**Kick-off memo: wire-free robotic lawn mower**

A consumer garden brand wants a camera-guided robotic mower for owners of small lawns who won't bury a boundary wire. We design it and have it made under contract, 30,000 a year. It is a middle-priced product. Cost matters in every piece, but mowers returned with water inside would cost more.

**Work**
- Lawns up to 600 m², mown over several charges a week. Two hours of mowing per charge.
- Cut at least 160 mm wide. Height from 30 to 80 mm in at least five settings, changed by hand without tools.
- Climbs 20 degrees of grass, and can turn round in a passage 1 m wide.
- The owner can change the blades.

**Size and handling**
- At most 620 long, 420 wide and 270 mm high.
- At most 10 kg with its battery, carried in one hand.

**Environment and safety**
- Stays outdoors all season in sun and rain: IPX4.
- Must notice when it pushes against something, from any side, and when it is lifted.
- A stop button that works wherever it is pressed. The blades stand still within 2 s, even if the software has failed.
- IEC 60335-2-107 applies.

**What it must fit**
- The brand's slide-in battery pack: 21.6 V, 4.0 Ah, 80 wide, 62 high, 122 mm long, 0.7 kg.
- The charging dock, a separate project. Its tongue reaches 40 mm into the nose. A sprung contact on each side, 115 mm above the ground, presses outward with 3 N. The contacts measure 58 mm across when free, and supply 25.2 V at 2 A.
- The brand's magnetic strip, which owners lay in the grass to mark limits. The mower must sense it.

Processes, suppliers and everything not listed here are open.

---

**1. What the lawn asks of the drive**
I budget 8.95 kg, so the weight is 88 N. On 20 degrees the slope takes 30 N. With rolling resistance on grass taken as 0.15, another 12 N is lost. At a wheel radius of 106 mm that is 42 × 0.106 / 2 = 2.2 N m per wheel.

Each wheel gets a 42 mm brushless planetary gearmotor, 150:1, rated 3 N m with a 4.5 N m peak. At 30 rpm the mower runs 0.33 m/s. With a 180 mm cut it covers 216 m² an hour. If half is lost to overlap and turns, 600 m² takes three charges.

Against an obstacle, both wheels at peak push with 2 × 4.5 / 0.106 = 85 N. That is the collision load.

**2. Two driven wheels and a castor**
Four driven wheels would grip better, but two more gearmotors at 0.73 kg each bring the mower to 10.4 kg, over the limit before counting their wheels. They would also scuff the turf in turns. So two large wheels drive at the rear and one 70 mm castor carries the nose.

The mower turns about the middle of its axle. The nose is 436 mm ahead of it, so it sweeps a circle of 872 mm. The disc lies between axle and castor.

**3. Carrying and driving the wheel**
If one wheel takes the whole 88 N, its middle lies 34.5 mm outside the outer bearing. The moment is 3.0 N m, or 18 MPa in the 12 mm shaft. A moulded PA6-GF30 mount holds the gearmotor, a 6801 bearing and a lip seal. A sintered steel hub takes the torque from the shaft's flat and passes it to the PP rim through a hexagon. The wheel screw clamps its washer on the shaft's end, not on the rim.

**4. Blades that give way**
A rigid bar hits a stone with the whole disc behind it. Three small blades on pivots fold back instead. At 3,400 rpm and a 90 mm radius the tips run at 32 m/s. Each 2.4 g blade pulls on its screw with 0.0024 × 0.072 × 356² = 22 N. The shoulder screws go into brass inserts. Two holes per blade let the owner turn it end for end, and a screwdriver through disc and shield locks the disc.

The shield's comb reaches 5 mm below the blades. Its slots are at most 10 mm wide.

**5. 50 mm of height in less than one turn**
Raising the whole chassis would move three wheels. I lift only the cutter. A single-start thread of 10 mm pitch would need five turns, and the knob couldn't show the height. A six-start thread of 60 mm lead gives 50 mm in 300 degrees.

- The motor sits in a threaded cup, and the cup slides inside the drum that drives it, which keeps the stack short.
- So steep a thread may run back. The 14 N to be lifted turns the drum with 14 × 0.06 / (2π) = 0.13 N m.
- A ball on a 7 N spring rises into one of six seats at 26 mm radius and holds about 0.17 N m.
- A rubber bellows closes the gap between cup and tub.

**6. One dry room**
Sealing eight boards one by one means eight seals to get right. A PP-GF30 tub and lid enclose the main, vision, front, Hall and strip boards and the motors behind one long joint; shafts, bellows and leads have seals of their own. A 3 mm silicone cord is squeezed to 2.2 mm at the fourteen screws and less between them, and a membrane vent evens the pressure. Only the display and STOP boards sit above the lid, behind their own seals.

**7. Feeling a push**
Floating the whole upper body would sense every side, but the height spindle, the handle and the leads would have to cross the gap. Only the skirt and nose bezel float.

- They hang on four posts, give 5 mm aft and swing to each side. Vee-shaped windows turn a side push into aft motion.
- Two springs of 0.88 N/mm push back with 2 × 0.88 × 12 = 21 N at full travel, well below the motors' 85 N. Wet grass may grip for much less, so whether the skirt still trips there is to be tested.
- If one post took all 85 N on its 8 × 3 mm neck, the pressure would be 3.5 MPa.
- Magnets on the skirt pass Hall sensors in the tub.

Two ultrasonic sensors in the shoulders should make contact rare.

**8. Lifting and stopping**
The castor drops 4 mm when unloaded, and its magnet leaves a Hall sensor. If someone raises only the tail, the castor stays loaded and the blades run on within reach of a hand. Before release, each driven wheel must get lift sensing of its own that stops the blades; the model still lacks it. The gearmotor mounts are screwed fast to the tub, so three things have to be worked out: what lets a wheel drop when unloaded, how its drive stays sealed as it moves, and where a sensor reads the drop. The handle folds flat and swings 116 degrees, so the mower hangs freely. Its load goes through two pivot screws, 44 N each, then through six screws from body to lid, 15 N each if shared evenly.

STOP opens two normally closed contacts. Either one, or a broken core, trips a latch that disables all motor bridges and shorts the blade motor through resistors. No software takes part.

**9. Dock, pack and magnetic strip**
The bezel's funnel leads the dock's tongue into a fixed pocket. Two bronze strips stand 54.8 mm apart where the contacts touch, so each contact is pressed in 1.6 mm. The pack slides in from the tail under a hinged cover. Two magnetometers sit low in the nose, 62 mm above the ground.

**10. Leads**
Round leads leave the lid through split rubber grommets, laid round them after the plugs are fitted. Leads to the lid and to the top have loops, so they can be plugged with that part held 130 mm up. Plugs that could do harm in each other's place differ.

**Making it, at 30,000 a year**
- Injection moulding: nearly all structure. PP for skirt, body and rims; PP-GF30 for tub, lid and handle; PA6-GF30 for mounts, disc and fork; ASA for the top cover, knob, dial and STOP button, for sunlight; acetal for drum and drum cap; TPE for the tyres, moulded over the rims.
- Rubber moulding: EPDM and silicone seals, keys, bellows, grommets.
- Stamping: blades, charging strips, camera bracket.
- Turning: disc hub, castor stem. Cold heading: blade screws, castor axle. Sintering: wheel hubs.
- Die cutting: control panel, dial cap, camera window. Coiling: springs. Reflow soldering: the eight boards.
- Bought: motors, pack, camera, ultrasonic sensors, display, encoder, bearings, O-rings, screws.

**Putting it together**
1. Castor bushes, USB socket, boards and wheel drives into the tub.
2. Motor cup, drum, bellows and shield; check the stroke.
3. Castor, then the nose pocket with strips and bumper springs.
4. Lid with boards, grommets, battery bay and camera. Lay the seal, stand the detent's spring and ball in the drum cap, plug the lid, screw it down, fit the spindle's O-ring and the knob.
5. Top cover with panel, STOP and horns onto the body; then handle and battery cover. Plug it and screw it on from below.
6. Skirt, rear housing, wheels, disc, blades. The pack goes in last.

**Check against the brief**

| Target | Verdict |
|---|---|
| 620 × 420 × 270 mm | Met: about 557 × 379 × 245 |
| 10 kg | Met by budget, 8.95 kg; to be weighed |
| 600 m² | Three charges by estimate; to be tested |
| Two hours | 86.4 Wh / 43 W = 2.0 h from a new pack, with no reserve for an ageing one: missed as it wears, so the draw must come down, first at the blade motor; to be tested |
| Cut width, height | Met: 180 mm against 160; 30 to 80 mm in six settings against five |
| 20 degrees | Torque met, 2.2 against 3 N m; grip on wet grass to be tested |
| Turn in 1 m | Met: 872 mm, if the axle's middle is within 64 mm of the passage's |
| Blade change | Met: a 3 mm hex key, and a screwdriver to lock the disc |
| One-hand carrying | Handle provided; its pins and pivots to be load-tested |
| IPX4, a season in the sun, IEC 60335-2-107 | To be tested; the standard can't be met until the driven wheels sense lifting too |
| Push from any side | Front and most of the sides ahead of the wheels sensed directly; a side push close to the rear posts, the upper body and the tail only by wheel current; both to be tested, on wet grass too |
| Lifting | Not met: sensed at the nose or when carried; missed if only the tail is raised |
| STOP pressed anywhere | A press on one end lowers the far switch point by 3 × 30 / 67.5 = 1.3 mm, about 1.1 needed; to be tested |
| Blades still in 2 s | 1.3 s estimated; to be tested |
| Pack, dock | Sizes met: a bay 81 mm wide and 62.5 high for the pack's 80 × 62, and contacts pressed from 58 to 54.8 mm; docking off-line to be tested |
| Magnetic strip | To be tested |
| Cost | Not costed; tools, mouldings and bought parts must be priced before release |

Weak spots still open: the height detent holds only a little more than the cutter's weight asks, so vibration must be tried, and a stiffer spring fitted if the height slips. The blade circle's edge lies 99 mm inside the wheel's face, which leaves an uncut strip along walls; the brand has yet to be asked whether its owners will take that.

design.py (build123d, millimetres) builds the pieces and their assembly, and ends with product, the parts list, where each made piece names the folder of its shop programs. Its other words: bodies: what moves as one, the first standing still; joins: how the copies of a body hold; joints: a tree, each at 0 in the pose drawn; stops: copies that meet at the end of a range; couples: gears, screws, belts and cables; followers: pushed along until they touch; rolls: how it runs on the floor; springs: their two ends; cables: drawn only; order: each copy with the way it comes from, and how far; show: about six seconds of the product at work; along: threaded on before the wire is fixed; bends: pressed aside as the other moves; limbs: a latch, tab or flap that bends as part of its piece; yearly: how many are made in a year; spec: the ratings, loads, sizes and flows of such a product; drives: what moves each axis; tools: tool points with their payload. Part 1 of 4:

FILE: design.py
"""Camera-guided robotic lawn mower. x to its right, y forward, z up, origin on the ground under the axle."""

import functools
import math

from build123d import *


# ---- Layout
AXLE_Z = 106
SEAM_Z = 108  # underside of the body
WALL = 3  # body, skirt and chassis
THIN = 2.5  # covers and small mouldings
CUTTER_Y = 155  # knob, drum, motor and disc share this axis
CUT_LOW, CUT_HIGH = 30, 80
CUT = 60  # height of the blades as it stands
LEAD = 60  # of the height thread
FLOAT, SWAY = 5, 3  # the skirt gives way by this much, aft and to each side

# ---- Thread-forming screws: size, pilot, clearance hole, boss
BIG, BIG_PILOT, BIG_CLEAR, BIG_BOSS, BIG_LONG = 3.9, 3.1, 4.5, 8.5, 13
SMALL, SMALL_PILOT, SMALL_CLEAR, SMALL_BOSS, SMALL_LONG = 2.9, 2.3, 3.4, 6.4, 9.5

GRIP = 0.08  # a moulded hole is this much under the grooved pin or flanged bush that is pressed into it
SINK = 0.5  # a counterbore that gives a small screw two diameters of thread

# ---- Body and skirt: both follow the plan of the seam
SEAM_PLAN = [(0, 421), (40, 417), (76, 406), (106, 391), (132, 367), (153, 332), (167, 287), (174, 230), (178, 170), (180, 110), (180, 0)]
# distance from the nose along the seam, bead z, shoulder inset, z and blend, deck inset and z
BODY_ROWS = [
    (0, 119, 10, 162, 2, 60, 163),
    (78, 120, 10, 162, 2, 60, 163),
    (147, 124, 10, 166, 2, 60, 167),
    (188, 127, 10, 169, 2, 64, 170),
    (235, 129, 9, 176, 3, 95, 180),
    (263, 130, 10, 189, 9, 112, 201),
    (293, 130, 12, 197, 15, 124, 211),
    (353, 130, 13, 199, 16, 128, 214.5),
    (440, 130, 13, 200, 16, 130, 214.5),
    (475, 130, 13, 198, 16, 130, 211.5),
    (520, 130, 13, 192, 16, 130, 203),
]
BEAD_HIGH, BEAD_DEEP = 12, 5.5
# angle about the axle from the front, then x and radius of the arch's root, crest and edge
ARCH_ROWS = [
    (-4, 144, 100, 166, 124, 182, 124),
    (12, 144, 100, 166, 124, 181, 123),
    (30, 140, 100, 162, 124, 179, 123),
    (46, 130, 101, 153, 124, 175, 123),
    (62, 116, 103, 139, 124, 169, 122),
    (77, 104, 104, 127, 124, 160, 120),
    (89, 96, 104, 122, 124, 143, 120),
    (101, 92, 106, 120, 124, 133, 121),
    (117, 89, 109, 119, 123, 130, 120),
    (138, 88, 113, 119, 120, 130, 117),
    (158, 88, 116, 119, 118, 131, 115),
    (184, 88, 117, 120, 117, 132, 114),
]
# distance from the nose, z of the step, how far it stands out, flare of the hem
SKIRT_ROWS = [
    (0, 47, 2, 0.5),
    (70, 47, 2, 0.5),
    (84, 56, 3, 0.5),
    (100, 70, 4, 1),
    (150, 76, 5, 1),
    (205, 83, 5, 1),
    (222, 83, 5, 1),
    (240, 72, 6, 1),
    (260, 57, 8, 0.5),
    (330, 60, 8, 0.6),
    (420, 66, 6.5, 1),
]
SKIRT_TOP, SKIRT_HEM, SKIRT_END = 106, 38, 117
# the inner edge of the skirt's flange, which carries a collision round to the posts
SKIRT_OPENING = [(164, 60), (163, 120), (122, 120), (122, 150), (162, 150), (156, 230), (146, 270), (128, 296), (107, 306), (96, 334), (76, 372), (58, 387), (0, 394)]
POSTS = [(134, 135), (112, 333)]  # the skirt hangs on these
POST_NECK, POST_FLANGE = 8, 22
ARM_Y, ARM_SCREWS, ARM_Z = 312, (110, 124), 96  # an arm on each side of the skirt
BUMP_MAGNET, BUMP_MAGNET_X, BUMP_MAGNET_Z = (10, 3), 85, 103  # it passes under a sensor of the front board
NOTCH_HALF, NOTCH_Z, NOTCH_CHEEK = 47, 87, 5  # behind the bezel
BODY_OPENING = [(56, -34), (56, 220), (102, 240), (138, 262), (146, 288), (141, 308), (123, 308), (121, 332), (101, 340), (101, 364), (84, 378), (68, 380), (68, 450)]
COVER_SEATS = [(74, -6, 202), (76, 84, 202), (76, 188, 204), (112, 352, 158)]  # x, y, z where the top cover is screwed on
BODY_FEET = [(108, -78, 163), (138, 170, 184), (133, 321, 152)]  # x, y, z where the body stands on the lid

# ---- Tail: faces as a point and an outward direction
TAIL_TOP = ((0, -107, 215), (0, -0.2, 1))
TAIL_FACES = [TAIL_TOP, ((0, -107, 214), (0, -1, 0.04)), ((73, -107, 214), (1, -0.18, 0.26)), ((72, -66, 222), (1, -0.02, 0.85)),
              ((0, 0, 223.5), (0, 0, 1)), ((0, -22, 214), (0, 1, 0.1))]
DOOR_HALF, DOOR_FRONT, DOOR_SILL = 66, -70, 117
DOOR_GAP, TAIL_CEILING = 2.5, 220.5
DOOR_STUD, DOOR_STUDS = 4, [(x, -56) for x in (-44, 0, 44)]  # they hold a rubber lip under the gap at the hinge
DOOR_FACE = ((0, -121, 122), (0, -1, 0.14))
DOOR_HINGE = (-74, 216.8)  # y, z
DOOR_PIN, DOOR_PIN_LONG, DOOR_LUG = 3, 14, 5.5
CATCH = (-89, 145)  # y, z of the ridge on the lid that the cover snaps over

# ---- Top cover
# y, crown z, edge x, z and blend, foot x and z, flare at the foot, lowest z
HOOD_ROWS = [
    (-32, 227.5, 72, 226.5, 5, 86, 207, 1, 192),
    (10, 231, 75, 230, 5, 88, 207, 1, 192),
    (100, 234, 77, 233, 5, 90, 207, 1, 192),
    (200, 236, 77, 235.5, 5, 90, 205, 1, 185),
    (255, 236, 73, 235.5, 6, 87, 190, 3, 165),
    (305, 236, 68, 235.5, 7, 80, 179, 12, 152),
    (345, 237, 58, 234, 11, 72, 179, 13, 148),
    (372, 232, 46, 228, 12, 63, 179, 10, 146),
    (395, 219, 33, 214, 11, 53, 177, 4, 144),
    (413, 201, 23, 198, 7, 39, 173, 1, 142),
    (426, 186, 17, 184, 5, 27, 168, 1, 140),
    (434, 177, 14, 175, 4, 21, 163, 1, 140),
]
HOOD_END = -27
TONGUE_FACES = [((0, -45, 227.5), (0, -0.07, 1)), ((0, -67, 223), (0, -1, 2.4)), ((0, -67, 222), (0, -1, 0.1)), ((63, -30, 224), (1, -0.1, 0.4)), ((0, -18, 224), (0, 1, 0.1))]
SCOOP_Z = 176
# outer edge, outer crest, inner crest (x, y, z each), foot of the scoop, end under the hood (x, y each), blends of crest and foot
WING_ROWS = [
    (62, 180, 212, 62, 228, 222, 62, 286, 220, 62, 296, 62, 308, 10, 5),
    (90, 203, 212, 86, 236, 222, 84, 286, 219, 84, 296, 60, 311, 10, 5),
    (115, 226, 208, 106, 246, 221, 104, 286, 218, 104, 296, 58, 314, 11, 6),
    (140, 247, 200, 128, 260, 218, 124, 286, 216, 122, 296, 56, 318, 12, 7),
    (152, 266, 189, 141, 274, 214, 134, 288, 213, 131, 298, 54, 322, 9, 8),
    (155, 288, 180, 147, 292, 204, 140, 295, 205, 134, 304, 52, 327, 4, 8),
    (150, 309, 175, 146, 308, 191, 139, 308, 191, 132, 313, 50, 333, 3, 7),
    (140, 330, 172, 138, 329, 183, 131, 326, 183, 122, 326, 47, 341, 3, 5),
    (122, 359, 169, 121, 358, 180, 115, 353, 180, 106, 347, 42, 352, 3, 4),
    (99, 381, 166, 98, 379, 179, 94, 373, 179, 87, 364, 35, 362, 3, 4),
    (72, 395, 162, 71, 393, 179, 68, 386, 179, 63, 376, 27, 370, 3, 4),
    (47, 407, 158, 46, 404, 179, 44, 397, 179, 41, 386, 20, 374, 3, 4),
    (14, 411, 158, 14, 408, 179, 14, 401, 179, 14, 390, 14, 377, 3, 4),
]
BROW = [(18, 183), (28, 173), (42, 175), (48, 152), (62, 152), (68, 161), (69, 130)]  # the cover's lower edge seen from the front: x, z
HANDLE_IN, HANDLE_OUT, HANDLE_REAR, HANDLE_BAR = 56, 82, 6, 22
HANDLE_PIVOT = (129, 228)  # y, z
HANDLE_HALF = 8  # half its height, and the radius of its front ends
HANDLE_PIN, HANDLE_DRILL = (4, 18), 3.95
HANDLE_SWING = 116  # past upright, so that the mower hangs freely under the grip
REBATE_Z = 219.4
PIVOT_X, PIVOT_SEAT = 66, 203
STOP_Y, STOP_W, STOP_L, STOP_TOP, STOP_TRAVEL = 71, 64, 46, 243, 3
STOP_SCREWS = (44, 71)
STOP_PLATE, STOP_CEILING = 209, 229.5  # top of the holder, upper stop
STOP_PINS, STOP_SWITCHES = 25, 4.5  # x of springs and switches, which lie on the button's middle line
STOP_TRAY, STOP_PLUG_Y = (39, 29, 5, 217.5), -8  # width, length, corners and top of the wall round the board; its plug
SWITCH_HIGH, STOP_SWITCH_HIGH = 2.05, 2.5
KNOB_D, KNOB_WELL, KNOB_FLOOR, KNOB_TOP = 62, 70, 227, 245
KNOB_FLANGE = (69, 222, 224)  # it lies under the top cover, which keeps the knob on
PANEL_PLAN = [(60, 217), (53, 308)]
PANEL_Z, PANEL_THICK, PANEL_R = 234.3, 2, 11
DIAL_Y, DIAL_D, DIAL_HIGH, DIAL_CAP = 250, 35, 7.8, (24, 1)
KEYS, KEY_HOLE = [(37, 240), (37, 263)], (13.4, 9.4, 3.2)
KEY_BASE, KEY_WALL, KEY_WEB, KEY_SQUEEZE = (19.4, 15.4, 5.5), 1.2, 0.55, 0.9
LCD_Y, LCD_W, LCD_L = 289, 52, 24
LCD_FRAME, PANE_THICK = (58, 29.6, 1), 1.4  # w, l, r of the LCD and of the flange of the clear window over it
DISPLAY_Z = 223  # top of the display board
KEY_Z = DISPLAY_Z - 2 * KEY_SQUEEZE / 3  # a key's wall is squeezed between board and panel
DISPLAY_SCREWS = [(46, 228), (41, 296)]
HORN_X, HORN_Z, HORN_MOUTH, HORN_W, HORN_H = 108, 194, 297, 46, 31
HORN_SCREWS = [(97, 268), (119, 268)]
HORN_SEAT, HORN_DEEP, HORN_THROAT = 203, 17, -9

# ---- Nose and tail fittings
NOSE_Y, BEZEL_R, BEZEL_BACK = 250, 186, 175
BEZEL_FRONT = [(61, 76), (85, 161), (72, 159), (65, 149), (48, 149), (42, 137)]  # x, z
POCKET_W, POCKET_LOW, POCKET_TOP, POCKET_BACK = 76, 99, 130, 388
BEZEL_SCREWS = [(56, 411, 96), (54, 411.3, 85)]  # two rows, so that springs and collisions can't tip the bezel
BUMP_SPRING, BUMP_SEATS = (56, 120), (391, 417)  # x, z; y of its ends
MASK_FRONT = [(17.7, 182.4), (27.7, 172.4), (41.4, 174.3), (46.4, 151), (40.5, 138)]  # x, z
MASK_SCREW, MASK_BACK = (34, 149), 396
BROW_TOP, BROW_TILT = (425.5, 182), 35
WINDOW, WINDOW_DOWN = (29, 15, 2, 1), 13.2  # width, height, corners, thickness; its middle, down the brow's inner face
POCKET_STUD = (9, 123, 8)  # across, z, long
CAMERA_FOOT, CAMERA_TILT, CAMERA_UP, CAMERA_SCREWS = (382, 151), 20, 32, (8, 371)
STRIP_X, STRIP_Z = 20, 114.5
HOLDER_SCREW = (22, 356)
RAIN_X, RAIN_Z, RAIN_PITCH, RAIN_FLOOR = 48, 170, 17, -105
APRON_SIDE = [(-116, 107.6), (-114, 82), (-105, 61), (-89, 46), (-44, 46)]  # y, z
APRON_HALF, APRON_SLOT, APRON_SCREW = 131, (72, -100, 103), (40, -56)

# ---- Wheels, measured outward from the middle
WHEEL_R, TREAD_R, RIM_R = 106, 99.5, 93
WHEEL_IN, WHEEL_MID, WHEEL_OUT, FACE_X = 140, 163.5, 187, 189
LUGS, LUG_PHASE = 24, 5
CAP_D = 32
FACE_HOLES = (3.6, 85.8, 6)  # across, radius, count
FACE_SCREW, CAP_CATCH, CAP_LEG = (70, 24), 177, 7.6  # radius and angle; the edge that the cap's legs snap behind
SHAFT_D, SHAFT_FLAT, HUB_IN, HUB_OUT, HUB_HEX = 12, 11, 141, 163, 22
MOUNT_X, MOUNT_THICK, MOUNT_BORE, MOUNT_SCREWS, BEARING_X = 121, 4.5, 48, (30, 18), 126.5
GEARBOX_D, GEARBOX_PCD, SHAFT_END = 42, 35, HUB_OUT + WALL  # the wheel's screw clamps its washer on the shaft's end

# ---- Chassis
TUB_PLAN = [(84, -86), (114, -50), (114, 285), (62, 372)]
RIM_Z, FLANGE, FLOOR_Z, SUMP_Z, SUMP_FRONT = 140, 5.5, 104, 52, 48
LID_SCREWS = [(44, -95.5), (123.5, -47), (123.5, 62), (123.5, 205), (123.5, 270), (92, 340), (66, 378.5)]
DOME_PLAN, DOME_Z, TURRET_Z, TURRET_R, SHAFT_SEAL_Z = [(104, 66), (104, 282), (59, 358)], 160, 206.5, 53.5, 210.5
ROOF_Z, ROOF_R, GUIDE_Z, LUG_Z, DRUM_TOP, DRUM_R = 124, 69.5, 134, 142, 203, 44.4
COLLAR_Z, GUIDE_PADS = 104, (50, 130, 230, 310)
WELL, WELL_Z = (84, 258), 50
CASTOR_Y, CASTOR_TRAIL, CASTOR_R, CASTOR_W, CASTOR_DROP = 325, 20, 35, 32, 4
STEM_D, STEM_LOW, STEM_TOP, CASTOR_TUBE, STEM_CAP_Z = 10, 76, 134, (94, 124), 117.5
BATTERY_W, BATTERY_Y, BATTERY_Z = 80, (-84, 38), (147, 209)
BAY_SCREWS, TERMINAL_SCREW = [(50, -52), (50, 22)], (24, 47)
DECK_GROMMET, DOME_GROMMET, CAMERA_GROMMET, CHARGE_GROMMET, GROMMET_D = (74, -51), (74, 250), (0, 340), (-44, 344), 20  # the holes pass the leads' plugs
USB, USB_THREAD, VENT, VENT_THREAD = (44, 344), 16, (76, 110), 12
ANTENNAS, ANTENNA_SCREWS, ANTENNA_Z = (77, 152), 19, 149
DETENT_R, DETENT_ANGLE, DETENT_BALL, DETENT_SEAT, DETENT_FLOOR = 26, 60, 6, 4, 188
SEAL_CORD, SEAL_DEEP = 3, 2.2

# ---- Boards: centre, width, length, underside, screws
PCB = 1.6
MAIN_BOARD = ((0, -38), 164, 76, 70, [(76, -68), (76, -7), (24, -36)])
VISION_BOARD = ((0, 262), 110, 72, 143, [(50, 231), (50, 293)])
FRONT_BOARD = ((0, 295), 180, 22, 115, [(74, 295)])
DISPLAY_BOARD = ((0, 263), 102, 82, DISPLAY_Z - PCB, DISPLAY_SCREWS)
STOP_BOARD = ((0, STOP_Y), 34, 24, STOP_PLATE + 4, [(13, STOP_Y)])
# Their plugs, from the board's middle as it lies in the mower. Those that could do harm in each other's place differ in kind or size
MAIN_PLUGS = {"battery": (65, -29), "dock": (13, -31), "link": (-20, -32), "stop": (-36, -32), "front": (-51, -32), "rain": (-66, -32)}
BRIDGE_X, PHASE_PLUG, HALL_PLUG = 54, (0, -10), (15.6, -10)
VISION_PLUGS = {"link": (36, -29), "display": (8, -29), "sensor": (48, 8), "usb": (30, 29), "radio": (5, -12), "satellite": (-41.5, -23.3)}
FRONT_PLUGS, DISPLAY_PLUG = {"main": (-24, -3), "strip": (56, -3), "lift": (20, -3)}, (0, -32)
HALL_W, HALL_L, HALL_SCREWS, HALL_PLUG_Y, HALL_LIFT_Z, HALL_WELL_Z = 18, 30, 11, -5, 139, 62

# ---- Cutter, measured up from the blades
SHIELD_Z, CUP_Z, CUP_TOP, THREAD_FROM = 15, 19, 118, 46
CUP_ROOT, CUP_CREST, STARTS = 38, 41, 6
MOTOR_D, MOTOR_LONG, MOTOR_PCD, MOTOR_SHAFT, MOTOR_FLAT = 52, 62, 36, 8, 7
SHIELD_R, SHIELD_LOW, SHIELD_LEAN, SHIELD_SCREWS, SERVICE_R = 98, -5, 1.1, 31.5, 57
DISC_R, DISC_Z, PIVOT_R, HUB_PCD, HUB_TOP = 76, 1.2, 66, 26, 17
BLADE_L, BLADE_W, BLADE_T, BLADE_HOLE, BLADE_PITCH, BLADE_BEVEL, BLADE_LAND = 35, 18, 0.6, 6, 12, 20, 0.05
BELLOWS_PATTERN = (8, 22.5)  # count and first angle of its screws
BELLOWS_BEAD = (37, 0.8, 0.5)  # radius, mean width and squeeze of the bead that seals on the cup
BELLOWS_SCREWS, BELLOWS_FLANGE, BELLOWS_IN, BELLOWS_OUT, BELLOWS_WALL = 62.5, 1.5, 44.5, 55.5, 1.2


# ================================================================ Features that many pieces use

def both(points):
    """Each point, and its twin on the left."""
    return [(side * p[0], *p[1:]) for p in points for side in (1, -1)]


def whole(half):
    """The right half of an outline, closed with its left half."""
    return half + [(-x, y) for x, y in half[::-1] if x]


def ring(radius, count, start=0):
    return [polar(radius, start + 360 * k / count) for k in range(count)]


def polar(radius, degrees):
    return (radius * math.cos(math.radians(degrees)), radius * math.sin(math.radians(degrees)))


def slope(degrees):
    return math.tan(math.radians(degrees))


def outline(points, r=0):
    """A flat face inside the points, its corners rounded."""
    face = Face(Wire.make_polygon([(x, y, 0) for x, y in points]))
    face = face if face.normal_at().Z > 0 else Face(Wire.make_polygon([(x, y, 0) for x, y in points[::-1]]))
    return face.fillet_2d(r, face.vertices()) if r else face


def grown(face, by):
    return Face(face.wire().offset_2d(by)) if by else face


def sector(r0, r1, a0, a1):
    middle = (a0 + a1) / 2
    arcs = [Edge.make_three_point_arc(*(polar(r, a) for a in (a0, middle, a1))) for r in (r0, r1)]
    face = Face(Wire([*arcs, *(Edge.make_line(polar(r0, a), polar(r1, a)) for a in (a0, a1))]))
    return face if face.normal_at().Z > 0 else -face


def oblong(w, l, r=0, at=(0, 0)):
    return outline([(at[0] + i * w / 2, at[1] + j * l / 2) for i, j in ((-1, -1), (1, -1), (1, 1), (-1, 1))], r)


def drawn(face, z0, z1, draft=0.0):
    """The face, extruded from z0 to z1; it narrows on the way by the draft."""
    if not draft:
        return Solid.extrude(face.moved(Pos(0, 0, z0)), (0, 0, z1 - z0))
    solid = Solid.extrude_taper(face, (0, 0, abs(z1 - z0)), draft)
    return (solid if z1 > z0 else solid.mirror(Plane.XY)).moved(Pos(0, 0, z0))


def pad(w, l, z0, z1, r=0, draft=0.0, at=(0, 0)):
    return drawn(oblong(w, l, r, at), z0, z1, draft)


def peg(d, z0, z1, draft=0.0, at=(0, 0)):
    """A round boss or core pin, d across at z0."""
    base, end = Plane((*at[:2], z0), z_dir=(0, 0, z1 - z0)), d / 2 - abs(z1 - z0) * slope(draft)
    return Solid.make_cone(d / 2, end, abs(z1 - z0), base) if draft else Solid.make_cylinder(d / 2, abs(z1 - z0), base)


def boss(at, foot, top, d=SMALL_BOSS, pilot=SMALL_PILOT, deep=8.8):
    """A boss for a thread-forming screw, which enters at its top."""
    return peg(d, top, foot, -1, at).cut(peg(pilot, top, top + math.copysign(deep, foot - top), 0, at))


def tube(at, z, d, pilot, deep, high):
    """A screw boss that hangs from a sculpted wall, cored out right up to it."""
    return freeform(peg(d, z, z + high, -0.7, at)).cut(peg(pilot, z, z + deep, 0, at), freeform(peg(pilot - 0.3, z + deep, z + high, 0.7, at)))


def forward(solid, x, y, z):
    """A boss or core pin that is built along z, laid along y at a place."""
    return solid.rotate(Axis.X, -90).moved(Pos(x, y, z))


def rod(d, a, b):
    return Solid.make_cylinder(d / 2, (Vector(b) - Vector(a)).length, Plane(a, z_dir=Vector(b) - Vector(a)))


def brick(x0, x1, y0, y1, z0, z1):
    return Solid.make_box(abs(x1 - x0), abs(y1 - y0), abs(z1 - z0), Plane((min(x0, x1), min(y0, y1), min(z0, z1))))


def spun(points):
    """The section (radius, z), revolved about z."""
    return Solid.revolve(Face(Wire.make_polygon([(r, 0, z) for r, z in points])), 360, Axis.Z)


def across(face, x0, x1):
    """A side view (y, z), extruded along x."""
    return Solid.extrude(Plane.YZ.offset(x0) * face, (x1 - x0, 0, 0))


def lengthwise(face, y0, y1, draft=0.0):
    """A view from behind (x, z), extruded along y."""
    return drawn(face, -y0, -y1, draft).rotate(Axis.X, 90)


def freeform(solid):
    """The same solid in spline faces, which meet a sculpted skin cleanly."""
    return solid.transform_geometry(Matrix())


def twins(*solids):
    return [s for solid in solids for s in (solid, solid.mirror(Plane.YZ))]


def faceted(faces, wall, floor, r):
    """The solid within the faces and their twins, above z = floor, less a wall; its upper edges are rounded."""
    solid = brick(-200, 200, -200, 200, floor, 300)
    for point, way in faces:
        for side in (1, -1) if way[0] else (1,):
            normal = Vector(side * way[0], *way[1:]).normalized()
            solid = solid.split(Plane(Vector(side * point[0], *point[1:]) - normal * wall, z_dir=normal), Keep.BOTTOM)
    return solid.fillet(r, [e for e in solid.edges() if e.center().Z > floor + 0.1]) if r else solid


def blended(drum, hump, r):
    """Both solids as one, with a blend where the hump leaves the drum."""
    fused = drum.fuse(hump)
    return fused.fillet(r, [e for e in new_edges(drum, hump, combined=fused) if math.hypot(e.center().Y, e.center().Z - AXLE_Z) > RIM_R])


def evenly(rows, steps, count):
    """Rows at even steps, on curves that pass through the given ones and never overshoot them."""
    rates = [[(v - u) / h for u, v in zip(a, b)] for a, b, h in zip(rows, rows[1:], steps)]
    slopes = [rates[0], *([2 * p * q / (p + q) if p * q > 0 else 0 for p, q in zip(a, b)] for a, b in zip(rates, rates[1:])), rates[-1]]
    out = []
    for i in range(count):
        s, k = i * sum(steps) / (count - 1), 0
        while k < len(steps) - 1 and s > steps[k]:
            s, k = s - steps[k], k + 1
        t, h = s / steps[k], steps[k]
        out.append([(1 + 2 * t) * (1 - t) ** 2 * a + t * (1 - t) ** 2 * h * p + t * t * (3 - 2 * t) * b + t * t * (t - 1) * h * q
                    for a, b, p, q in zip(rows[k], rows[k + 1], slopes[k], slopes[k + 1])])
    return out


def walled(rows, wall):
    """Rows of (corner, blend), moved by a wall along the normal of the skin that they span."""
    out, last, points = [], len(rows) - 1, [[corner for corner, _ in row] for row in rows]
    for k, row in enumerate(rows):
        legs = [(b - a).normalized() for a, b in zip(points[k], points[k][1:])]
        run = [b - a for a, b in zip(points[max(k - 1, 0)], points[min(k + 1, last)])]
        if k in (0, last):  # the end sections stay flat
            flat = max((legs[0].cross(leg) for leg in legs), key=lambda v: v.length).normalized()
            run = [flat * v.dot(flat) for v in run]
        out.append([])
        for i, (corner, blend) in enumerate(row):
            before, after = legs[max(i - 1, 0)], legs[min(i, len(legs) - 1)]
            n, m = before.cross(run[i]).normalized(), after.cross(run[i]).normalized()
            out[-1].append((corner + (n + m) * (wall / (1 + n.dot(m))), max(blend - wall * n.dot(after) / (1 + n.dot(m)), 1)))
    return out


def eased(rows, close):
    """A wire for each row of (corner, blend): straight legs and blended corners in one spline, shut by close(corners)."""
    count = len(rows[0])
    legs = [sum((row[i + 1][0] - row[i][0]).length for row in rows) / len(rows) for i in range(count - 1)]
    usual = [sum(row[i][1] for row in rows) / len(rows) for i in range(count)]
    reach = [min(1.5 * usual[i], 0.45 * legs[i - 1], 0.45 * legs[i]) if 0 < i < count - 1 else 0 for i in range(count)]
    knots = [0] * 4 + [sum(legs[:i]) + k * reach[i] for i in range(1, count - 1) for k in (-1, 0, 1)] + [sum(legs)] * 4
    wires = []
    for row in rows:
        poles = [row[0][0]]
        for i, ((a, blend_a), (b, blend_b)) in enumerate(zip(row, row[1:])):
            first = (legs[i] + reach[i] - reach[i + 1]) / 3 * blend_a / usual[i]
            second = (legs[i] - reach[i] + reach[i + 1]) / 3 * blend_b / usual[i + 1]
            way = (b - a) / ((b - a).length ** 4 + (first + second) ** 4 * 1.5) ** 0.25
            poles += [a + way * first, b - way * second, b]
        back = [row[-1][0], *close([corner for corner, _ in row]), row[0][0]]
        wires.append(Wire([Edge.make_bspline(poles, knots, 3), *(Edge.make_line(a, b) for a, b in zip(back, back[1:]))]))
    return wires


def sculpted(table, section, count, wall, close, steps=None):
    """A smooth solid, lofted through a section for each row of a table. Only a cubic loft is free of ripples."""
    steps = steps or [b[0] - a[0] for a, b in zip(table, table[1:])]
    for more in range(20):
        solid = Solid.make_loft(eased(walled([section(*row) for row in evenly(table, steps, count + more)], wall), close))
        if solid.faces().filter_by(GeomType.BSPLINE)[0].geom_adaptor().VDegree() == 3:
            return solid


@functools.cache
def seam():
    points = [(-x, y) for x, y in SEAM_PLAN[:0:-1]] + SEAM_PLAN
    return Edge.make_spline([Vector(*p) for p in points], [Vector(0, 1), Vector(0, -1)])


def round_the_nose(table, profile, count, wall):
    """A band along the seam, from its left end to its right; profile gives the (inset, z, blend) of its corners."""
    def section(distance, *sizes):
        at, way = seam().position_at(u := 0.5 + distance / seam().length), seam().tangent_at(u)
        return [(at + Vector(way.Y * inset, -way.X * inset, z), blend) for inset, z, blend in profile(*sizes)]
    return sculpted([(-r[0], *r[1:]) for r in table[:0:-1]] + table, section, count, -wall, to_floor)


def to_floor(corners):
    return [Vector(corners[-1].X, corners[-1].Y, corners[0].Z)]


def shell(outside, room, under, windows):
    """A sculpted moulding: its outside, less the room within, what trims it from below, and its windows."""
    with BuildPart() as part:
        add(outside)
        add(under, mode=Mode.SUBTRACT)
        add(room, mode=Mode.SUBTRACT)
        add(windows, mode=Mode.SUBTRACT)
    return part.part


# ================================================================ Body, skirt and top cover

@functools.cache
def flank(wall):
    """The body's wall and deck, from one wheel round the nose to the other."""
    def profile(bead, inset, top, blend, deck, deck_z):
        return [(-0.2, SEAM_Z - 6 - wall, 2), (0.6, bead, 4), (0.6 + BEAD_DEEP, bead + BEAD_HIGH, 4), (inset, top, blend), (deck + wall, deck_z, 10)]
    return round_the_nose(BODY_ROWS, profile, 61, wall)


@functools.cache
def arches(wall):
    """The drum over the axle, which flares into both wheel arches; the room in it runs out at the sides."""
    def section(angle, root_x, root_r, crest_x, crest_r, edge_x, edge_r):
        half = [(root_x, root_r, 9), (crest_x, crest_r, 6)] + ([(edge_x + 2, edge_r - 0.2, 1), (215, edge_r - 0.2, 5)] if wall else [(edge_x, edge_r, 2), (edge_x + 0.5, 60, 5)])
        return [(Vector(x, *polar(r, angle)) + Vector(0, 0, AXLE_Z), blend) for x, r, blend in [(-x, r, b) for x, r, b in half[::-1]] + half]

    def to_hub(corners):
        return [Vector(p.X, 0, AXLE_Z) + Vector(0, p.Y, p.Z - AXLE_Z).normalized() * 50 for p in (corners[-1], corners[0])] if wall else []
    return sculpted(ARCH_ROWS, section, 33, wall, to_hub)


@functools.cache
def body_form():
    return flank(0).fuse(blended(arches(0), faceted(TAIL_FACES, 0, 125, 7), 8))


def body_opening():
    return freeform(drawn(outline(whole(BODY_OPENING), 5), 226, SEAM_Z - 12, 1))


def body_stock():
    pivots = [(PIVOT_X, HANDLE_PIVOT[0], PIVOT_SEAT)]
    seats, feet = both(COVER_SEATS + pivots), both(BODY_FEET)
    outside = body_form().cut(*(freeform(peg(11, z, z + 20, -2, (x, y))) for x, y, z in seats))
    room = flank(WALL).fuse(blended(arches(WALL), faceted(TAIL_FACES, WALL, 122, 7 - WALL), 8 + WALL))
    room = room.cut(*(freeform(peg(15.6, z - THIN, z + 22, -2, (x, y))) for x, y, z in seats), *twins(brick(60, 82, DOOR_HINGE[0] - 3.5, DOOR_HINGE[0] + 3.5, DOOR_HINGE[1] - 3.2, 230)),
                    *(tube((x, y), z, BIG_BOSS, BIG_PILOT, 11, 34) for x, y, z in feet))
    under = [brick(-230, 230, -150, 470, 40, SEAM_Z), rod(110, (-220, 0, AXLE_Z), (220, 0, AXLE_Z))]
    doorway = outline(whole([(DOOR_HALF + 0.5, DOOR_SILL), (DOOR_HALF + 1.8, 240)]), 10)
    windows = [body_opening(), Solid.extrude(Plane.XZ.offset(-DOOR_FRONT - DOOR_GAP) * doorway, (0, -70, 0)),
               *(peg(BIG_CLEAR, z + 1, z - THIN - 1, 0, (x, y)) for x, y, z in seats), *(peg(DOOR_STUD, TAIL_CEILING + WALL + 1, TAIL_CEILING - 1, 0, p) for p in DOOR_STUDS)]
    return outside, room, under, windows


def door_pin_holes():
    return twins(rod(DOOR_PIN - GRIP, (DOOR_HALF - 1, *DOOR_HINGE), (240, *DOOR_HINGE)))


def make_body():
    with BuildPart() as body:
        add(shell(*body_stock()))
        add(door_pin_holes(), mode=Mode.SUBTRACT)
    return body.part


@functools.cache
def skirt_form(wall):
    def profile(step, out, flare):
        return [(-2 - out - flare, SKIRT_HEM - 4 - wall, 1), (-1.8 - out, step - 6, 3), (-1.5, step + 5, 4), (0, SKIRT_TOP, 2), (70 + wall, SKIRT_TOP, 10)]
    return round_the_nose(SKIRT_ROWS, profile, 71, wall)


def arm_screws():
    return both([(x, ARM_Y) for x in ARM_SCREWS])


def post_window(guide):
    """The right rear post guides the skirt in a slot, and it swings about that. The springs seat the others in the tips of vees, which
    take up the mouldings' scatter; a push from the side rides the skirt aft along their flanks, so that the same magnets tell of it."""
    return grown(outline(whole([(0.2, 0), (0.2, FLOAT)] if guide else [(0, 0), (SWAY, SWAY), (SWAY, FLOAT)])), POST_NECK / 2)


def skirt_stock():
    def behind(y):
        return across(outline([(y + 0.7, SKIRT_TOP + 10), (y - 6, SKIRT_HEM - 10), (40, SKIRT_HEM - 10), (40, SKIRT_TOP + 10)]), -230, 230)
    def notch(floor=0, cheek=0):
        """Its floor and cheeks make a channel that stiffens the nose; the cheeks carry a collision from the floor up to the flange."""
        return lengthwise(outline(whole([(NOTCH_HALF + cheek, NOTCH_Z - floor), (NOTCH_HALF + 1 + cheek, 130)]), 4 + floor), 380, 450)
    outside = skirt_form(0).cut(behind(SKIRT_END), notch())
    room = skirt_form(WALL).cut(behind(SKIRT_END + WALL), notch(WALL + 0.3, NOTCH_CHEEK), *(freeform(boss(p, SKIRT_TOP - 1, ARM_Z, deep=7.5)) for p in arm_screws()),
                                *(pad(16, 10, SKIRT_TOP - 1, BEZEL_SCREWS[1][2] - 7, 0, 1, (x, y + 2)) for x, y, _ in both(BEZEL_SCREWS[:1])))
    under = [brick(-230, 230, 20, 470, 0, SKIRT_HEM)]
    opening = freeform(drawn(outline(whole(SKIRT_OPENING), 3), SKIRT_TOP + 2, SKIRT_HEM - 8, 3))
    slots = [drawn(post_window(p == POSTS[0]), SKIRT_TOP + 1, SKIRT_TOP - WALL - 1).moved(Pos(p)) for p in both(POSTS)]
    return outside, room, under, [opening, *slots]


def bezel_screw_holes():
    return [spun([(0, -4), (SMALL_CLEAR / 2, -4), (SMALL_CLEAR / 2, 0), (3.6, 0), (4.6, 60), (0, 60)]).rotate(Axis.X, -90).moved(Pos(p)) for p in both(BEZEL_SCREWS)]


def make_skirt():
    with BuildPart() as skirt:
        add(shell(*skirt_stock()))
        add([freeform(hole) for hole in bezel_screw_holes()], mode=Mode.SUBTRACT)
    return skirt.part


@functools.cache
def hood(wall):
    def section(y, crown, edge_x, edge_z, blend, foot_x, foot_z, flare, low):
        half = [(edge_x, edge_z, blend), (foot_x, foot_z, 7), (foot_x + flare + 1, foot_z - 7, 2), (foot_x + flare + 2, low - wall, 2)]
        return [(Vector(x, y, z), b) for x, z, b in [(-x, z, b) for x, z, b in half[::-1]] + [(0, crown, edge_x / 2)] + half]
    return sculpted(HOOD_ROWS, section, 44, -wall, lambda corners: [])


@functools.cache
def wing(wall):
    """The right shoulder: a pod for the sensor, and the scoop in front of it."""
    def section(*r):
        edge, outer, inner = Vector(r[0:3]), Vector(r[3:6]), Vector(r[6:9])
        foot = Vector(edge.X, edge.Y, 142 - wall) + Vector(edge.X - inner.X, edge.Y - inner.Y).normalized() * (edge.Z - 142) * slope(2)
        return [(foot, 2), (edge, 3), (outer, r[13]), (inner, 3), (Vector(*r[9:11], SCOOP_Z), r[14]), (Vector(*r[11:13], SCOOP_Z), 3)]
    return sculpted(WING_ROWS, section, 37, wall, to_floor, [math.dist(a[:3], b[:3]) for a, b in zip(WING_ROWS, WING_ROWS[1:])])


def handle_rebate(wall):
    front, gap = HANDLE_PIVOT[0] + HANDLE_HALF + 4.2 + wall, 0.7 + wall
    plan = whole([(0, HANDLE_REAR - gap), (120, HANDLE_REAR - gap), (120, front), (HANDLE_IN - gap, front), (HANDLE_IN - gap, HANDLE_REAR + HANDLE_BAR + gap), (0, HANDLE_REAR + HANDLE_BAR + gap)])
    plan = outline([p for p in plan if p[0]], 2).wire().offset_2d(0.7)
    return freeform(drawn(Face(plan), 240, REBATE_Z - wall, 2))


def panel_plan(more=0.0):
    return grown(outline(whole(PANEL_PLAN), PANEL_R), more)


def cover_stock():
    def behind(y):
        return across(outline([(y - 4, 235), (y + 2, 180), (-90, 180), (-90, 235)]), -120, 120)
    outside = hood(0).cut(brick(-120, 120, -90, HOOD_END, 150, 260)).fuse(*twins(wing(0)), faceted(TONGUE_FACES, 0, 212, 2))
    outside = outside.cut(handle_rebate(0), freeform(peg(KNOB_WELL - 4, KNOB_FLOOR, 240, -14, (0, CUTTER_Y))), drawn(panel_plan(0.2), PANEL_Z, 240))
    room = hood(THIN).fuse(*twins(wing(THIN)), faceted(TONGUE_FACES, THIN, 209, 0))
    room = room.cut(handle_rebate(THIN), freeform(peg(KNOB_WELL, KNOB_FLOOR - THIN, 240, -14, (0, CUTTER_Y))),
                    pad(STOP_W + 8, STOP_L + 8, STOP_CEILING, 240, 9, 0, (0, STOP_Y)), drawn(panel_plan(2.5), 240, PANEL_Z - THIN))
    bosses = [(x, y, z, BIG_BOSS, BIG_PILOT, 11.2) for x, y, z in both(COVER_SEATS)]
    bosses += [(x, y, z, SMALL_BOSS, SMALL_PILOT, 8.6) for x, y, z in both([(*STOP_SCREWS, STOP_PLATE), *((*p, DISPLAY_Z) for p in DISPLAY_SCREWS), *((*p, HORN_SEAT) for p in HORN_SCREWS)])]
    room = room.cut(*(tube((x, y), *sizes, 36) for x, y, *sizes in bosses))
    deck = body_form().cut(drawn(outline(whole([(x - 2, max(y, HOOD_END + 6)) for x, y in BODY_OPENING]), 5), 221, 90), *(peg(13, z - 1, z + 24, 0, (x, y)) for x, y, z in both(COVER_SEATS))).moved(Pos(0, 0, 0.3))
    horn = lengthwise(outline([(HORN_X + i * (HORN_W / 2 + gap), z) for i, gap, z in ((-1, 1.8, 140), (1, 1.8, 140), (1, 0.4, HORN_Z + HORN_H / 2 + 0.4), (-1, 0.4, HORN_Z + HORN_H / 2 + 0.4))], 11), 278, HORN_MOUTH + 0.5)
    under = [deck, lengthwise(outline(whole(BROW)), 384, 470), *twins(horn), brick(-220, 220, -140, 470, 100, 148), brick(-100, 100, -80, 222, 140, 197)]
    windows = [pad(STOP_W + 0.8, STOP_L + 0.8, 226, 240, 6.4, 0, (0, STOP_Y)), peg(KNOB_D + 1, KNOB_FLOOR + 1, KNOB_FLOOR - 4, 0, (0, CUTTER_Y)),
               pad(95, 48, 230, 240, 6, 0, (0, 255.5)), pad(LCD_W + 12, LCD_L + 8, 229.5, 240, 3, 0, (0, LCD_Y)),
               *(pad(12.6, 12.6, REBATE_Z + 1, REBATE_Z - 4, 2, 0, p) for p in both([(PIVOT_X, HANDLE_PIVOT[0])])),
               *(pad(4, 1.2, 234.2 + 0.8 * math.sin(math.radians(a)), 240, 0, 0, (KNOB_WELL / 2 + 5, 0)).rotate(Axis.Z, a).moved(Pos(0, CUTTER_Y)) for a in range(0, 360, 60))]
    return outside, room, under, windows


def make_top_cover():
    return shell(*cover_stock())


# ================================================================ Nose

def nose_turned(points):
    return spun(points).rotate(Axis.Z, -90).moved(Pos(0, NOSE_Y))


def funnel(wall):
    """The bezel's mouth, which leads the dock's pins into the pocket."""
    middle, high = (POCKET_LOW + POCKET_TOP) / 2, POCKET_TOP - POCKET_LOW
    throat = oblong(POCKET_W + 3 * wall, high + 2.4 * wall, 3 + wall, (0, middle - 0.2 * wall))
    mouth = oblong(126 + 3 * wall, 52 + 2.4 * wall, 7 + wall, (0, 106.5 - 0.2 * wall))
    return Solid.make_loft([(Plane.XZ.offset(-y) * face).wire() for y, face in ((NOSE_Y + BEZEL_R - 16, throat), (NOSE_Y + BEZEL_R + 2, mouth))], True)


def bezel_back():
    """What the bezel keeps clear of: the skirt, and the body at the end of the float."""
    return nose_turned([(0, 50), (BEZEL_BACK, 50), (BEZEL_BACK, SEAM_Z - 3), (179.8, SEAM_Z - 1), (179.5, 122), (174.5, 133), (171.5, 165), (0, 180)])


def make_nose_bezel():
    def plate(wall):
        face = grown(outline(whole(BEZEL_FRONT), 3), -wall)
        return lengthwise(face, 398, 440, 2) & nose_turned([(0, 60), (BEZEL_R - wall, 60), (BEZEL_R - wall, 131), (BEZEL_R - 12 - wall, 170), (0, 170)])
    seat, behind_face = (BUMP_SPRING[0], BUMP_SEATS[1], BUMP_SPRING[1]), nose_turned([(0, 60), (BEZEL_R - 1, 60), (BEZEL_R - 1, 131), (0, 131)])
    spring_seat = spun([(0, -4), (2.9, -4), (3.1, 0), (4.8, 0), (5.1, 10), (0, 10)])
    with BuildPart() as bezel:
        add(plate(0))
        add(plate(THIN), mode=Mode.SUBTRACT)
        add(bezel_back(), mode=Mode.SUBTRACT)
        add(funnel(THIN) & plate(1))
        add(twins(*(solid & behind_face for solid in (*(forward(peg(SMALL_BOSS, 0, 16, -1), *p) for p in BEZEL_SCREWS), forward(spring_seat, *seat)))))
        add(funnel(0), mode=Mode.SUBTRACT)
        add(twins(*(forward(peg(SMALL_PILOT + 0.1, 0, 10, 0.6), *p) for p in BEZEL_SCREWS), forward(peg(3.6, -4, 7, 1), *seat)), mode=Mode.SUBTRACT)
    return bezel.part


def brow_plane(wall):
    """The face under the brow that the camera looks through."""
    out = Vector(0, *polar(1, -BROW_TILT))
    return Plane(Vector(0, *BROW_TOP) - out * wall, x_dir=(-1, 0, 0), z_dir=out)


def mask_form(wall):
    front = outline(whole(MASK_FRONT))
    front = Face(front.wire().offset_2d(-wall, kind=Kind.INTERSECTION)) if wall else front
    plan = outline(whole([(50, MASK_BACK - 2), (50, 401 - 1.4 * wall), (28, BROW_TOP[0] - 5.5 - 1.3 * wall), (17, BROW_TOP[0] + 1 - wall)]))
    foot = BROW_TOP[0] - 24 * slope(BROW_TILT) - wall / math.cos(math.radians(BROW_TILT))
    hollow = outline([(foot + 34 * slope(BROW_TILT), BROW_TOP[1] + 10), (foot, BROW_TOP[1] - 24), (foot, 154), (foot + 16, 134), (450, 134), (450, BROW_TOP[1] + 10)])
    return (lengthwise(front, MASK_BACK - 0.1 * wall, 432, 1) & drawn(plan, 130, 190)) - across(hollow, -60, 60)


def make_camera_housing():
    x, z = MASK_SCREW
    eye, seat = outline([(-15, -4), (15, -4), (9, -17.5), (-9, -17.5)], 3.5), BUMP_SEATS[0]
    boss_ = forward(peg(SMALL_BOSS, 0, 26, -0.7), x, seat, z) & brick(0, 60, 380, 404.5, 130, 170).fuse(mask_form(1))
    with BuildPart() as housing:
        add([mask_form(0), brow_plane(0) * drawn(grown(eye, 1.4), -1, 0.9, 38)])
        add(mask_form(2), mode=Mode.SUBTRACT)
        add(twins(boss_))
        add(twins(forward(peg(SMALL_PILOT + 0.1, 0, 17.5, 0.6), x, seat, z)), mode=Mode.SUBTRACT)
        add(Solid.extrude(brow_plane(-1.5) * grown(eye, -1.6), (0, -5, 0)), mode=Mode.SUBTRACT)
        add(drawn(outline(whole([(15.5, MASK_BACK - 1), (15, 417)])), 178, 186), mode=Mode.SUBTRACT)  # room for the lens
    return housing.part


def make_camera_window():
    with BuildPart() as window:
        with BuildSketch():
            RectangleRounded(*WINDOW[:3])
        extrude(amount=WINDOW[3])
    return window.part


def make_contact_holder():  # the pocket behind the bezel
    def frame(wall):
        return oblong(POCKET_W + 2 * wall, POCKET_TOP - POCKET_LOW + 2 * wall, 3 + wall, (0, (POCKET_LOW + POCKET_TOP) / 2))
    back = POCKET_BACK - THIN
    (spring_x, spring_z), (ear_x, ear_z), (stud, stud_z, stud_long) = BUMP_SPRING, MASK_SCREW, POCKET_STUD
    grip = (BUMPER_SPRING[1] + GRIP) / 2 - BUMPER_SPRING[0]
    with BuildPart() as holder:
        add([lengthwise(frame(WALL), BUMP_SEATS[0], y, 1) for y in (412, back)])
        add(lengthwise(oblong(2 * spring_x + 12, 12, 5.5, (0, spring_z)), BUMP_SEATS[0], BUMP_SEATS[0] - WALL))
        add([lengthwise(oblong(11, 26, 5, (x, z - 7.5)), BUMP_SEATS[0], BUMP_SEATS[0] - WALL) for x, z in both([MASK_SCREW])])
        add(twins(forward(spun([(0, 0), (grip, 0), (grip, 2), (grip - 0.6, 6), (0, 6)]), spring_x, BUMP_SEATS[0], spring_z)))  # they grip the springs' end coils
        add(lengthwise(oblong(58, WALL + 0.3, 0, (0, FLOOR_Z - WALL / 2)), back + 1, HOLDER_SCREW[1] - 6, 0.5))
        add([lengthwise(oblong(2.6, 6, 0, (x, POCKET_LOW + 0.2)), back + 1, HOLDER_SCREW[1] - 5, 0.5) for x in (-27.4, -14, 0, 14, 27.4)])  # they stiffen the tab
        add(twins(peg(SMALL_BOSS + 0.3, 0, 9, 1).rotate(Axis.X, 90).moved(Pos(STRIP_X, POCKET_BACK, STRIP_Z))))
        add(lengthwise(frame(0), 412, POCKET_BACK, 1), mode=Mode.SUBTRACT)
        add(forward(peg(stud, 0, stud_long, 3), 0, POCKET_BACK, stud_z))
        add(forward(peg(stud - 4, -THIN, stud_long - 2, 3), 0, POCKET_BACK, stud_z), mode=Mode.SUBTRACT)
        add([lengthwise(oblong(14, 1.6, 0, (x, STRIP_Z + k * (STRIP["width"] / 2 + 1))), POCKET_BACK, POCKET_BACK + 1.2) for x in (17, -17) for k in (1, -1)])  # keep the strips square
        add(twins(rod(SMALL_CLEAR, (ear_x, 380, ear_z), (ear_x, 400, ear_z)), rod(SMALL_PILOT, (STRIP_X, POCKET_BACK, STRIP_Z), (STRIP_X, POCKET_BACK - 10, STRIP_Z)),
                  rod(3, (spring_x, 380, spring_z), (spring_x, 400, spring_z)), rod(3, (STRIP_WIRE, 380, STRIP_Z), (STRIP_WIRE, 400, STRIP_Z)),
                  peg(SMALL_CLEAR, 95, 110, 0, HOLDER_SCREW)), mode=Mode.SUBTRACT)
    return holder.part

def bent(legs, radius, thick, width):
    """A strip of sheet, y across it. legs: its straight lengths with the angles between, from the origin along x; it bends up."""
    at, way, under, over = Vector(0, 0, 0), 0, [], []
    def up(degrees):
        return Vector(-math.sin(math.radians(degrees)), 0, math.cos(math.radians(degrees)))
    for k, size in enumerate(legs):
        if k % 2:
            centre = at + up(way) * (radius + thick if size > 0 else -radius)
            lower, upper = (-radius - thick, -radius) if size > 0 else (radius, radius + thick)
            under.append(Edge.make_three_point_arc(*(centre + up(way + size * f) * lower for f in (0, 0.5, 1))))
            over.append(Edge.make_three_point_arc(*(centre + up(way + size * f) * upper for f in (0, 0.5, 1))))
            at, way = centre + up(way + size) * lower, way + size
        else:
            end = at + up(way - 90) * size
            under.append(Edge.make_line(at, end))
            over.append(Edge.make_line(at + up(way) * thick, end + up(way) * thick))
            at = end
    ends = [Edge.make_line((0, 0, 0), (0, 0, thick)), Edge.make_line(at, at + up(way) * thick)]
    return Solid.extrude(Face(Wire(under + over + ends)).moved(Pos(0, -width / 2)), (0, width, 0))


STRIP = dict(legs=(17, 88, 13, -30, 5), radius=1.2, thick=0.5, width=14)  # the dock's pin slides along its inner face
STRIP_HOLE, STRIP_WIRE = 11, 12  # the screw along the strip; x where the lead is soldered to its back


def make_charging_strip():
    with BuildPart() as strip:
        add(bent(**STRIP))
        with Locations((STRIP_HOLE, 0, STRIP["thick"])):
            Hole(SMALL_CLEAR / 2, 1)
    return strip.part


BRACKET = dict(legs=(17, 90 - CAMERA_TILT, CAMERA_UP + 11), radius=1.5, thick=1, width=28)
BRACKET_HOLE, CAMERA_PITCH, BRACKET_SLOT = 6, 19, (11, 4)  # the slot passes the camera's flat lead


def camera_seat():
    """On the bracket's front, under the camera: z is the line of sight."""
    r, turn = BRACKET["radius"] + BRACKET["thick"], 90 - CAMERA_TILT
    x, z = polar(r, turn - 90)
    up_x, up_z = polar(CAMERA_UP - 2, turn)
    return Plane((BRACKET["legs"][0] + x + up_x, 0, r + z + up_z), x_dir=(0, 1, 0), z_dir=(polar(1, -CAMERA_TILT)[0], 0, polar(1, -CAMERA_TILT)[1]))


def make_camera_bracket():
    with BuildPart() as bracket:
        add(bent(**BRACKET))
        add([peg(SMALL_CLEAR, -1, 2, 0, (BRACKET_HOLE, side * CAMERA_SCREWS[0])) for side in (1, -1)], mode=Mode.SUBTRACT)
        with BuildSketch(camera_seat()):
            SlotOverall(*BRACKET_SLOT)
            with GridLocations(CAMERA_PITCH, 0, 2, 1):
                Circle(3.4 / 2)
        extrude(amount=-BRACKET["thick"], mode=Mode.SUBTRACT)
    return bracket.part


def make_camera():  # M12 x 0.5 lens mount
    with BuildPart() as camera:
        add([pad(25, 22, 0, 7, 2), peg(14, 7, 14), peg(12, 14, 16), peg(13, 16, 19)])
        add([peg(3, 0, 6, 0, (side * CAMERA_PITCH / 2, 0)) for side in (1, -1)] + [peg(9, 19, 18.5)], mode=Mode.SUBTRACT)
    return camera.part


def make_sensor_horn():
    """Built along z, which is its line of sight; the mouth is at z = 0."""
    deep, throat, tab = HORN_DEEP, HORN_THROAT, HORN_SEAT - HORN_Z
    def cone(wall):
        return Solid.make_loft([oblong(HORN_W - 5.5 + 2 * wall, HORN_H - 5.5 + 2 * wall, 8.5 + wall).wire(), oblong(20.4 + 3 * wall, 19.6 + 2.6 * wall, 9.4 + 1.3 * wall).wire().moved(Pos(0, 0, throat))], True)
    with BuildPart() as horn:
        add(pad(HORN_W, HORN_H, -deep, 0, 11, 1.5))
        add(pad(HORN_W - 4, HORN_H - 4, -deep, -2.5, 9, 1.5), mode=Mode.SUBTRACT)
        add([cone(1.6), peg(23.6, throat, -21, 1)])
        add(drawn(oblong(32, 2.9, 0, (0, tab - 1.25)), -3, HORN_SCREWS[0][1] - HORN_MOUTH - 5, 0.5))
        add([cone(0), peg(19, throat + 1, throat), peg(19, throat, -36, -0.5)], mode=Mode.SUBTRACT)
        add([rod(SMALL_CLEAR, (x - HORN_X, 0, y - HORN_MOUTH), (x - HORN_X, 20, y - HORN_MOUTH)) for x, y in HORN_SCREWS], mode=Mode.SUBTRACT)
    return horn.part


def make_sensor_sleeve():  # its barb lies in the horn's throat, and its lips hold the sensor
    with BuildPart() as sleeve:
        add(spun([(7.5, -8.2), (9.6, -8.2), (10, -9), (9.7, -9), (9.7, -21.7), (9, -22.6), (5, -22.6), (5, -21), (7.85, -21), (7.85, -9), (7.5, -9)]))
    return sleeve.part


def make_ultrasonic_sensor():
    with BuildPart() as sensor:
        add([peg(16, -9, -21), peg(8, -21, -25)])
    return sensor.part


# ================================================================ Tail

def rain_recess(wall, x):
    return lengthwise(oblong(28.5 + 2 * wall, 58.5 + 2 * wall, 10 + wall, (x, RAIN_Z)), -126, RAIN_FLOOR + wall, 2)


CHEEK_Y = -108  # how far the cover's sides reach in


def door_trim():
    return across(outline([(CHEEK_Y, 90), (CHEEK_Y, 150), (-98, 203), (DOOR_FRONT - 0.5, 211), (DOOR_FRONT - 0.5, 250), (-40, 250), (-40, 90)]), -90, 90)


def make_battery_cover():
    def form(wall):
        solid = lengthwise(oblong(2 * (DOOR_HALF - wall), 124 - 2 * wall, 10 - wall, (0, DOOR_SILL + 62.4)), DOOR_FRONT + wall, -131, 1)
        for point, way in (DOOR_FACE, TAIL_TOP):
            solid = solid.split(Plane(Vector(point) - Vector(way).normalized() * wall, z_dir=way), Keep.BOTTOM)
        return solid.fillet(3.5 - wall, min(solid.faces(), key=lambda f: f.normal_at().Y).edges())
    y, z = CATCH
    lug = lengthwise(oblong(12, 16, 0, (DOOR_HALF - DOOR_LUG + 6, DOOR_HINGE[1] + 4.4)), DOOR_FRONT + 4, -115, -0.7)  # carries the pin
    tongue = [(-118, z - 1.6), (CHEEK_Y, z - 1.45), (CHEEK_Y + 3, z + 0.1), (y, z + 0.3), (y + 0.9, z - 1.4), (y + 1.5, z - 1.4), (y + 4, z + 0.5), (y + 4, z + 1.5), (-117, z + 1.85)]
    with BuildPart() as cover:
        add(form(0))
        add([form(THIN).cut(*twins(lug)), door_trim()], mode=Mode.SUBTRACT)
        add([rain_recess(2, x) & form(1) for x in (RAIN_X, -RAIN_X)])
        add([rain_recess(0, x) for x in (RAIN_X, -RAIN_X)], mode=Mode.SUBTRACT)
        add(twins(rod(DOOR_PIN + 0.2, (DOOR_HALF - DOOR_LUG - 1, *DOOR_HINGE), (70, *DOOR_HINGE))), mode=Mode.SUBTRACT)
        add([rod(5.3, (x, RAIN_FLOOR - 1, z), (x, RAIN_FLOOR + 4, z)) for x, z in both([(RAIN_X, RAIN_Z + k * RAIN_PITCH / 2) for k in (1, -1)])], mode=Mode.SUBTRACT)
        add(across(outline(tongue), -12, 12) & lengthwise(oblong(20, 20, 0, (0, z)), -118, y + 5, 1))  # the catch
    return cover.part


def make_door_seal():
    """A gutter under the gap at the hinge. Its lip reaches under the cover and presses up on it, and it leads the rain off to both sides of the battery."""
    lip, front, top, floor = DOOR_FRONT - 0.8, DOOR_STUDS[0][1] + 4, TAIL_CEILING, TAIL_CEILING - 2.2
    stud, between_lugs = DOOR_STUD / 2 + 0.15, DOOR_HALF - DOOR_LUG - 0.5
    with BuildPart() as seal:
        add(across(outline([(lip, floor), (front, floor), (front - 0.1, top), (front - 11, top), (front - 12, floor + 1.2), (lip + 0.1, floor + 1.2)]), -DOOR_HALF, DOOR_HALF))
        add(across(outline([(DOOR_HINGE[0], floor), (lip + 1, floor), (lip + 1, floor + 1.2), (DOOR_HINGE[0] + 0.1, floor + 1.2)]), -between_lugs, between_lugs))
        with Locations(*DOOR_STUDS):
            add(spun([(0, top), (stud, top), (stud, top + WALL), (stud + 0.3, top + WALL + 0.1), (stud - 0.6, top + WALL + 0.6), (0, top + WALL + 0.6)]))
    return seal.part


def make_rain_sensor_pad():
    with BuildPart() as pad_:
        add(pad(20, 42, 0, 4.5, 5, 3))
        add(pad(16, 38, 4.5, 2, 3, 5), mode=Mode.SUBTRACT)
        with Locations((0, 0, 2)), GridLocations(0, RAIN_PITCH, 1, 2):
            Hole(5.3 / 2, 2)
    return pad_.part


def apron_side(wall):
    side = outline([(-30, 130), (APRON_SIDE[0][0] - 1.3, 130), *APRON_SIDE[1:-1], (-30, APRON_SIDE[-1][1])])
    side = side.fillet_2d(30, [v for v in side.vertices() if v.X < -50 and v.Y < 100])
    return across(Face(side.wire().offset_2d(-wall, kind=Kind.INTERSECTION)) if wall else side, -140, 140)


def apron_form(wall):
    solid = apron_side(wall) & pad(2 * (APRON_HALF - wall), 400, APRON_SIDE[0][1] + 0.1 * wall, 30, 0, 1.5)
    return solid.fillet(6 - wall, [e for e in solid.edges() if abs(e.center().X) > 100 and e.center().Z < 100 and e.center().Y < -40])


def apron_front():
    y = APRON_SIDE[-1][0]
    return across(outline([(y + 4.4, 130), (y - 1.2, 25), (0, 25), (0, 130)]), -160, 160)


def make_rear_housing():
    x, y, z = APRON_SLOT
    def slots(wall):
        return twins(pad(18 + 2 * wall, 40 + 2 * wall, 40, z - THIN + wall, 3 + wall, 1, (x, y - 13.6)))
    with BuildPart() as housing:
        add(apron_form(0))
        add([apron_form(WALL).cut(*slots(THIN)), apron_front(), *slots(0)], mode=Mode.SUBTRACT)
        add([pad(17.5, 80, 40, 99, 0, 0.6, (at, -120)) - apron_side(1.2) for at in (-34.5, 0, 34.5)], mode=Mode.SUBTRACT)
        add([peg(13, SUMP_Z, APRON_SIDE[-1][1] + 1, -2, p) for p in both([APRON_SCREW])])
        add([peg(8, SUMP_Z - WALL, 40, -1, p) for p in both([APRON_SCREW])], mode=Mode.SUBTRACT)
        add([peg(BIG_CLEAR, 40, 110, 0, p) for p in both([APRON_SCREW, (x, y)])], mode=Mode.SUBTRACT)
    return housing.part


# ================================================================ Controls

def handle_heel():
    """What is trimmed from under the handle's front ends, so that they turn in the rebate and round the pivots."""
    y, z = HANDLE_PIVOT
    heel = brick(-130, 130, y, y + 60, z - 40, z) - rod(2 * HANDLE_HALF, (-140, y, z), (140, y, z))
    slot = lengthwise(outline([(PIVOT_X + i * w, h) for i, w, h in ((-1, 6.4, z - 40), (1, 6.4, z - 40), (1, 5.2, z + 36), (-1, 5.2, z + 36))]), y - 6, y + 60)
    roof = outline([(y - 7, z - 41), (y - 7, z + 4.6), (y - 1.2, z + 4.6), (y + 61, z + 4.6 + 62.2 * slope(HANDLE_SWING - 90)), (y + 61, z - 41)])
    return heel.fuse(*twins(slot & across(roof, 0, 130)))


def handle_blank():
    """As it is moulded, without the pin holes."""
    y, z = HANDLE_PIVOT
    low, top = z - HANDLE_HALF, z + HANDLE_HALF
    def form(wall):
        front, rear, bar = y + HANDLE_HALF + 1, HANDLE_REAR + wall, HANDLE_REAR + HANDLE_BAR - wall
        solid = drawn(outline(whole([(HANDLE_OUT - wall, rear), (HANDLE_OUT - wall, front), (HANDLE_IN + wall, front), (HANDLE_IN + wall, bar)]), 3), low - 0.1 * wall, top - wall, 2)
        for point, way in (((HANDLE_OUT - 9, 0, top), (1, 0, 0.9)), ((9 - HANDLE_OUT, 0, top), (-1, 0, 0.9)), ((0, HANDLE_REAR + 5, top), (0, -1, 0.8)), ((0, 45, top), (0, -0.05, 1)),
                           *(((side * (HANDLE_OUT - 12), HANDLE_REAR + 7, top), (side, -1, 1.1)) for side in (1, -1))):
            solid = solid.split(Plane(Vector(point) - Vector(way).normalized() * wall, z_dir=way), Keep.BOTTOM)
        return solid - (brick(-90, 90, y, y + 20, z, top + 5) - rod(2 * (HANDLE_HALF - wall), (-95, y, z), (95, y, z))) - brick(-90, 90, y + HANDLE_HALF - wall, y + 20, low - 5, z)
    ribs = [pad(180, 1.7, top, low + 2, 0, 0.7, (0, at)) for at in (48, 74, 100)] + [pad(1.7, 30, top, low + 2, 0, 0.7, (at, 16)) for at in (-45, -15, 15, 45)]
    cheeks = [pad(w, 26, top, low - 5, 0, 0.7, (at, y + 7)) for w, at in ((4, PIVOT_X + 7), (10, PIVOT_X - 10))]
    with BuildPart() as handle:
        add(form(0))
        add(form(THIN).cut(*ribs, *twins(*cheeks)), mode=Mode.SUBTRACT)
        add(handle_heel(), mode=Mode.SUBTRACT)
    return handle.part


def make_handle():
    with BuildPart() as handle:
        add(handle_blank())
        add(twins(rod(HANDLE_DRILL, (HANDLE_IN - 1, *HANDLE_PIVOT), (HANDLE_IN + HANDLE_PIN[1] + 2, *HANDLE_PIVOT))), mode=Mode.SUBTRACT)
    return handle.part


def make_handle_pivot():
    high = HANDLE_PIVOT[1] - PIVOT_SEAT
    with BuildPart() as pivot:
        add([peg(8, 0, high, -1), rod(8.9, (-5.4, 0, high), (5.4, 0, high))])
        add([spun([(0, z), (r, z), (r, z + 2), (0, z + 2.3)]) for r, z in ((5.4, 0), (5.65, 7))])  # two collars brace it in the body's socket
        add([peg(BIG_PILOT, 0, high - 5), rod(4.2, (-6, 0, high), (6, 0, high))], mode=Mode.SUBTRACT)
    return pivot.part
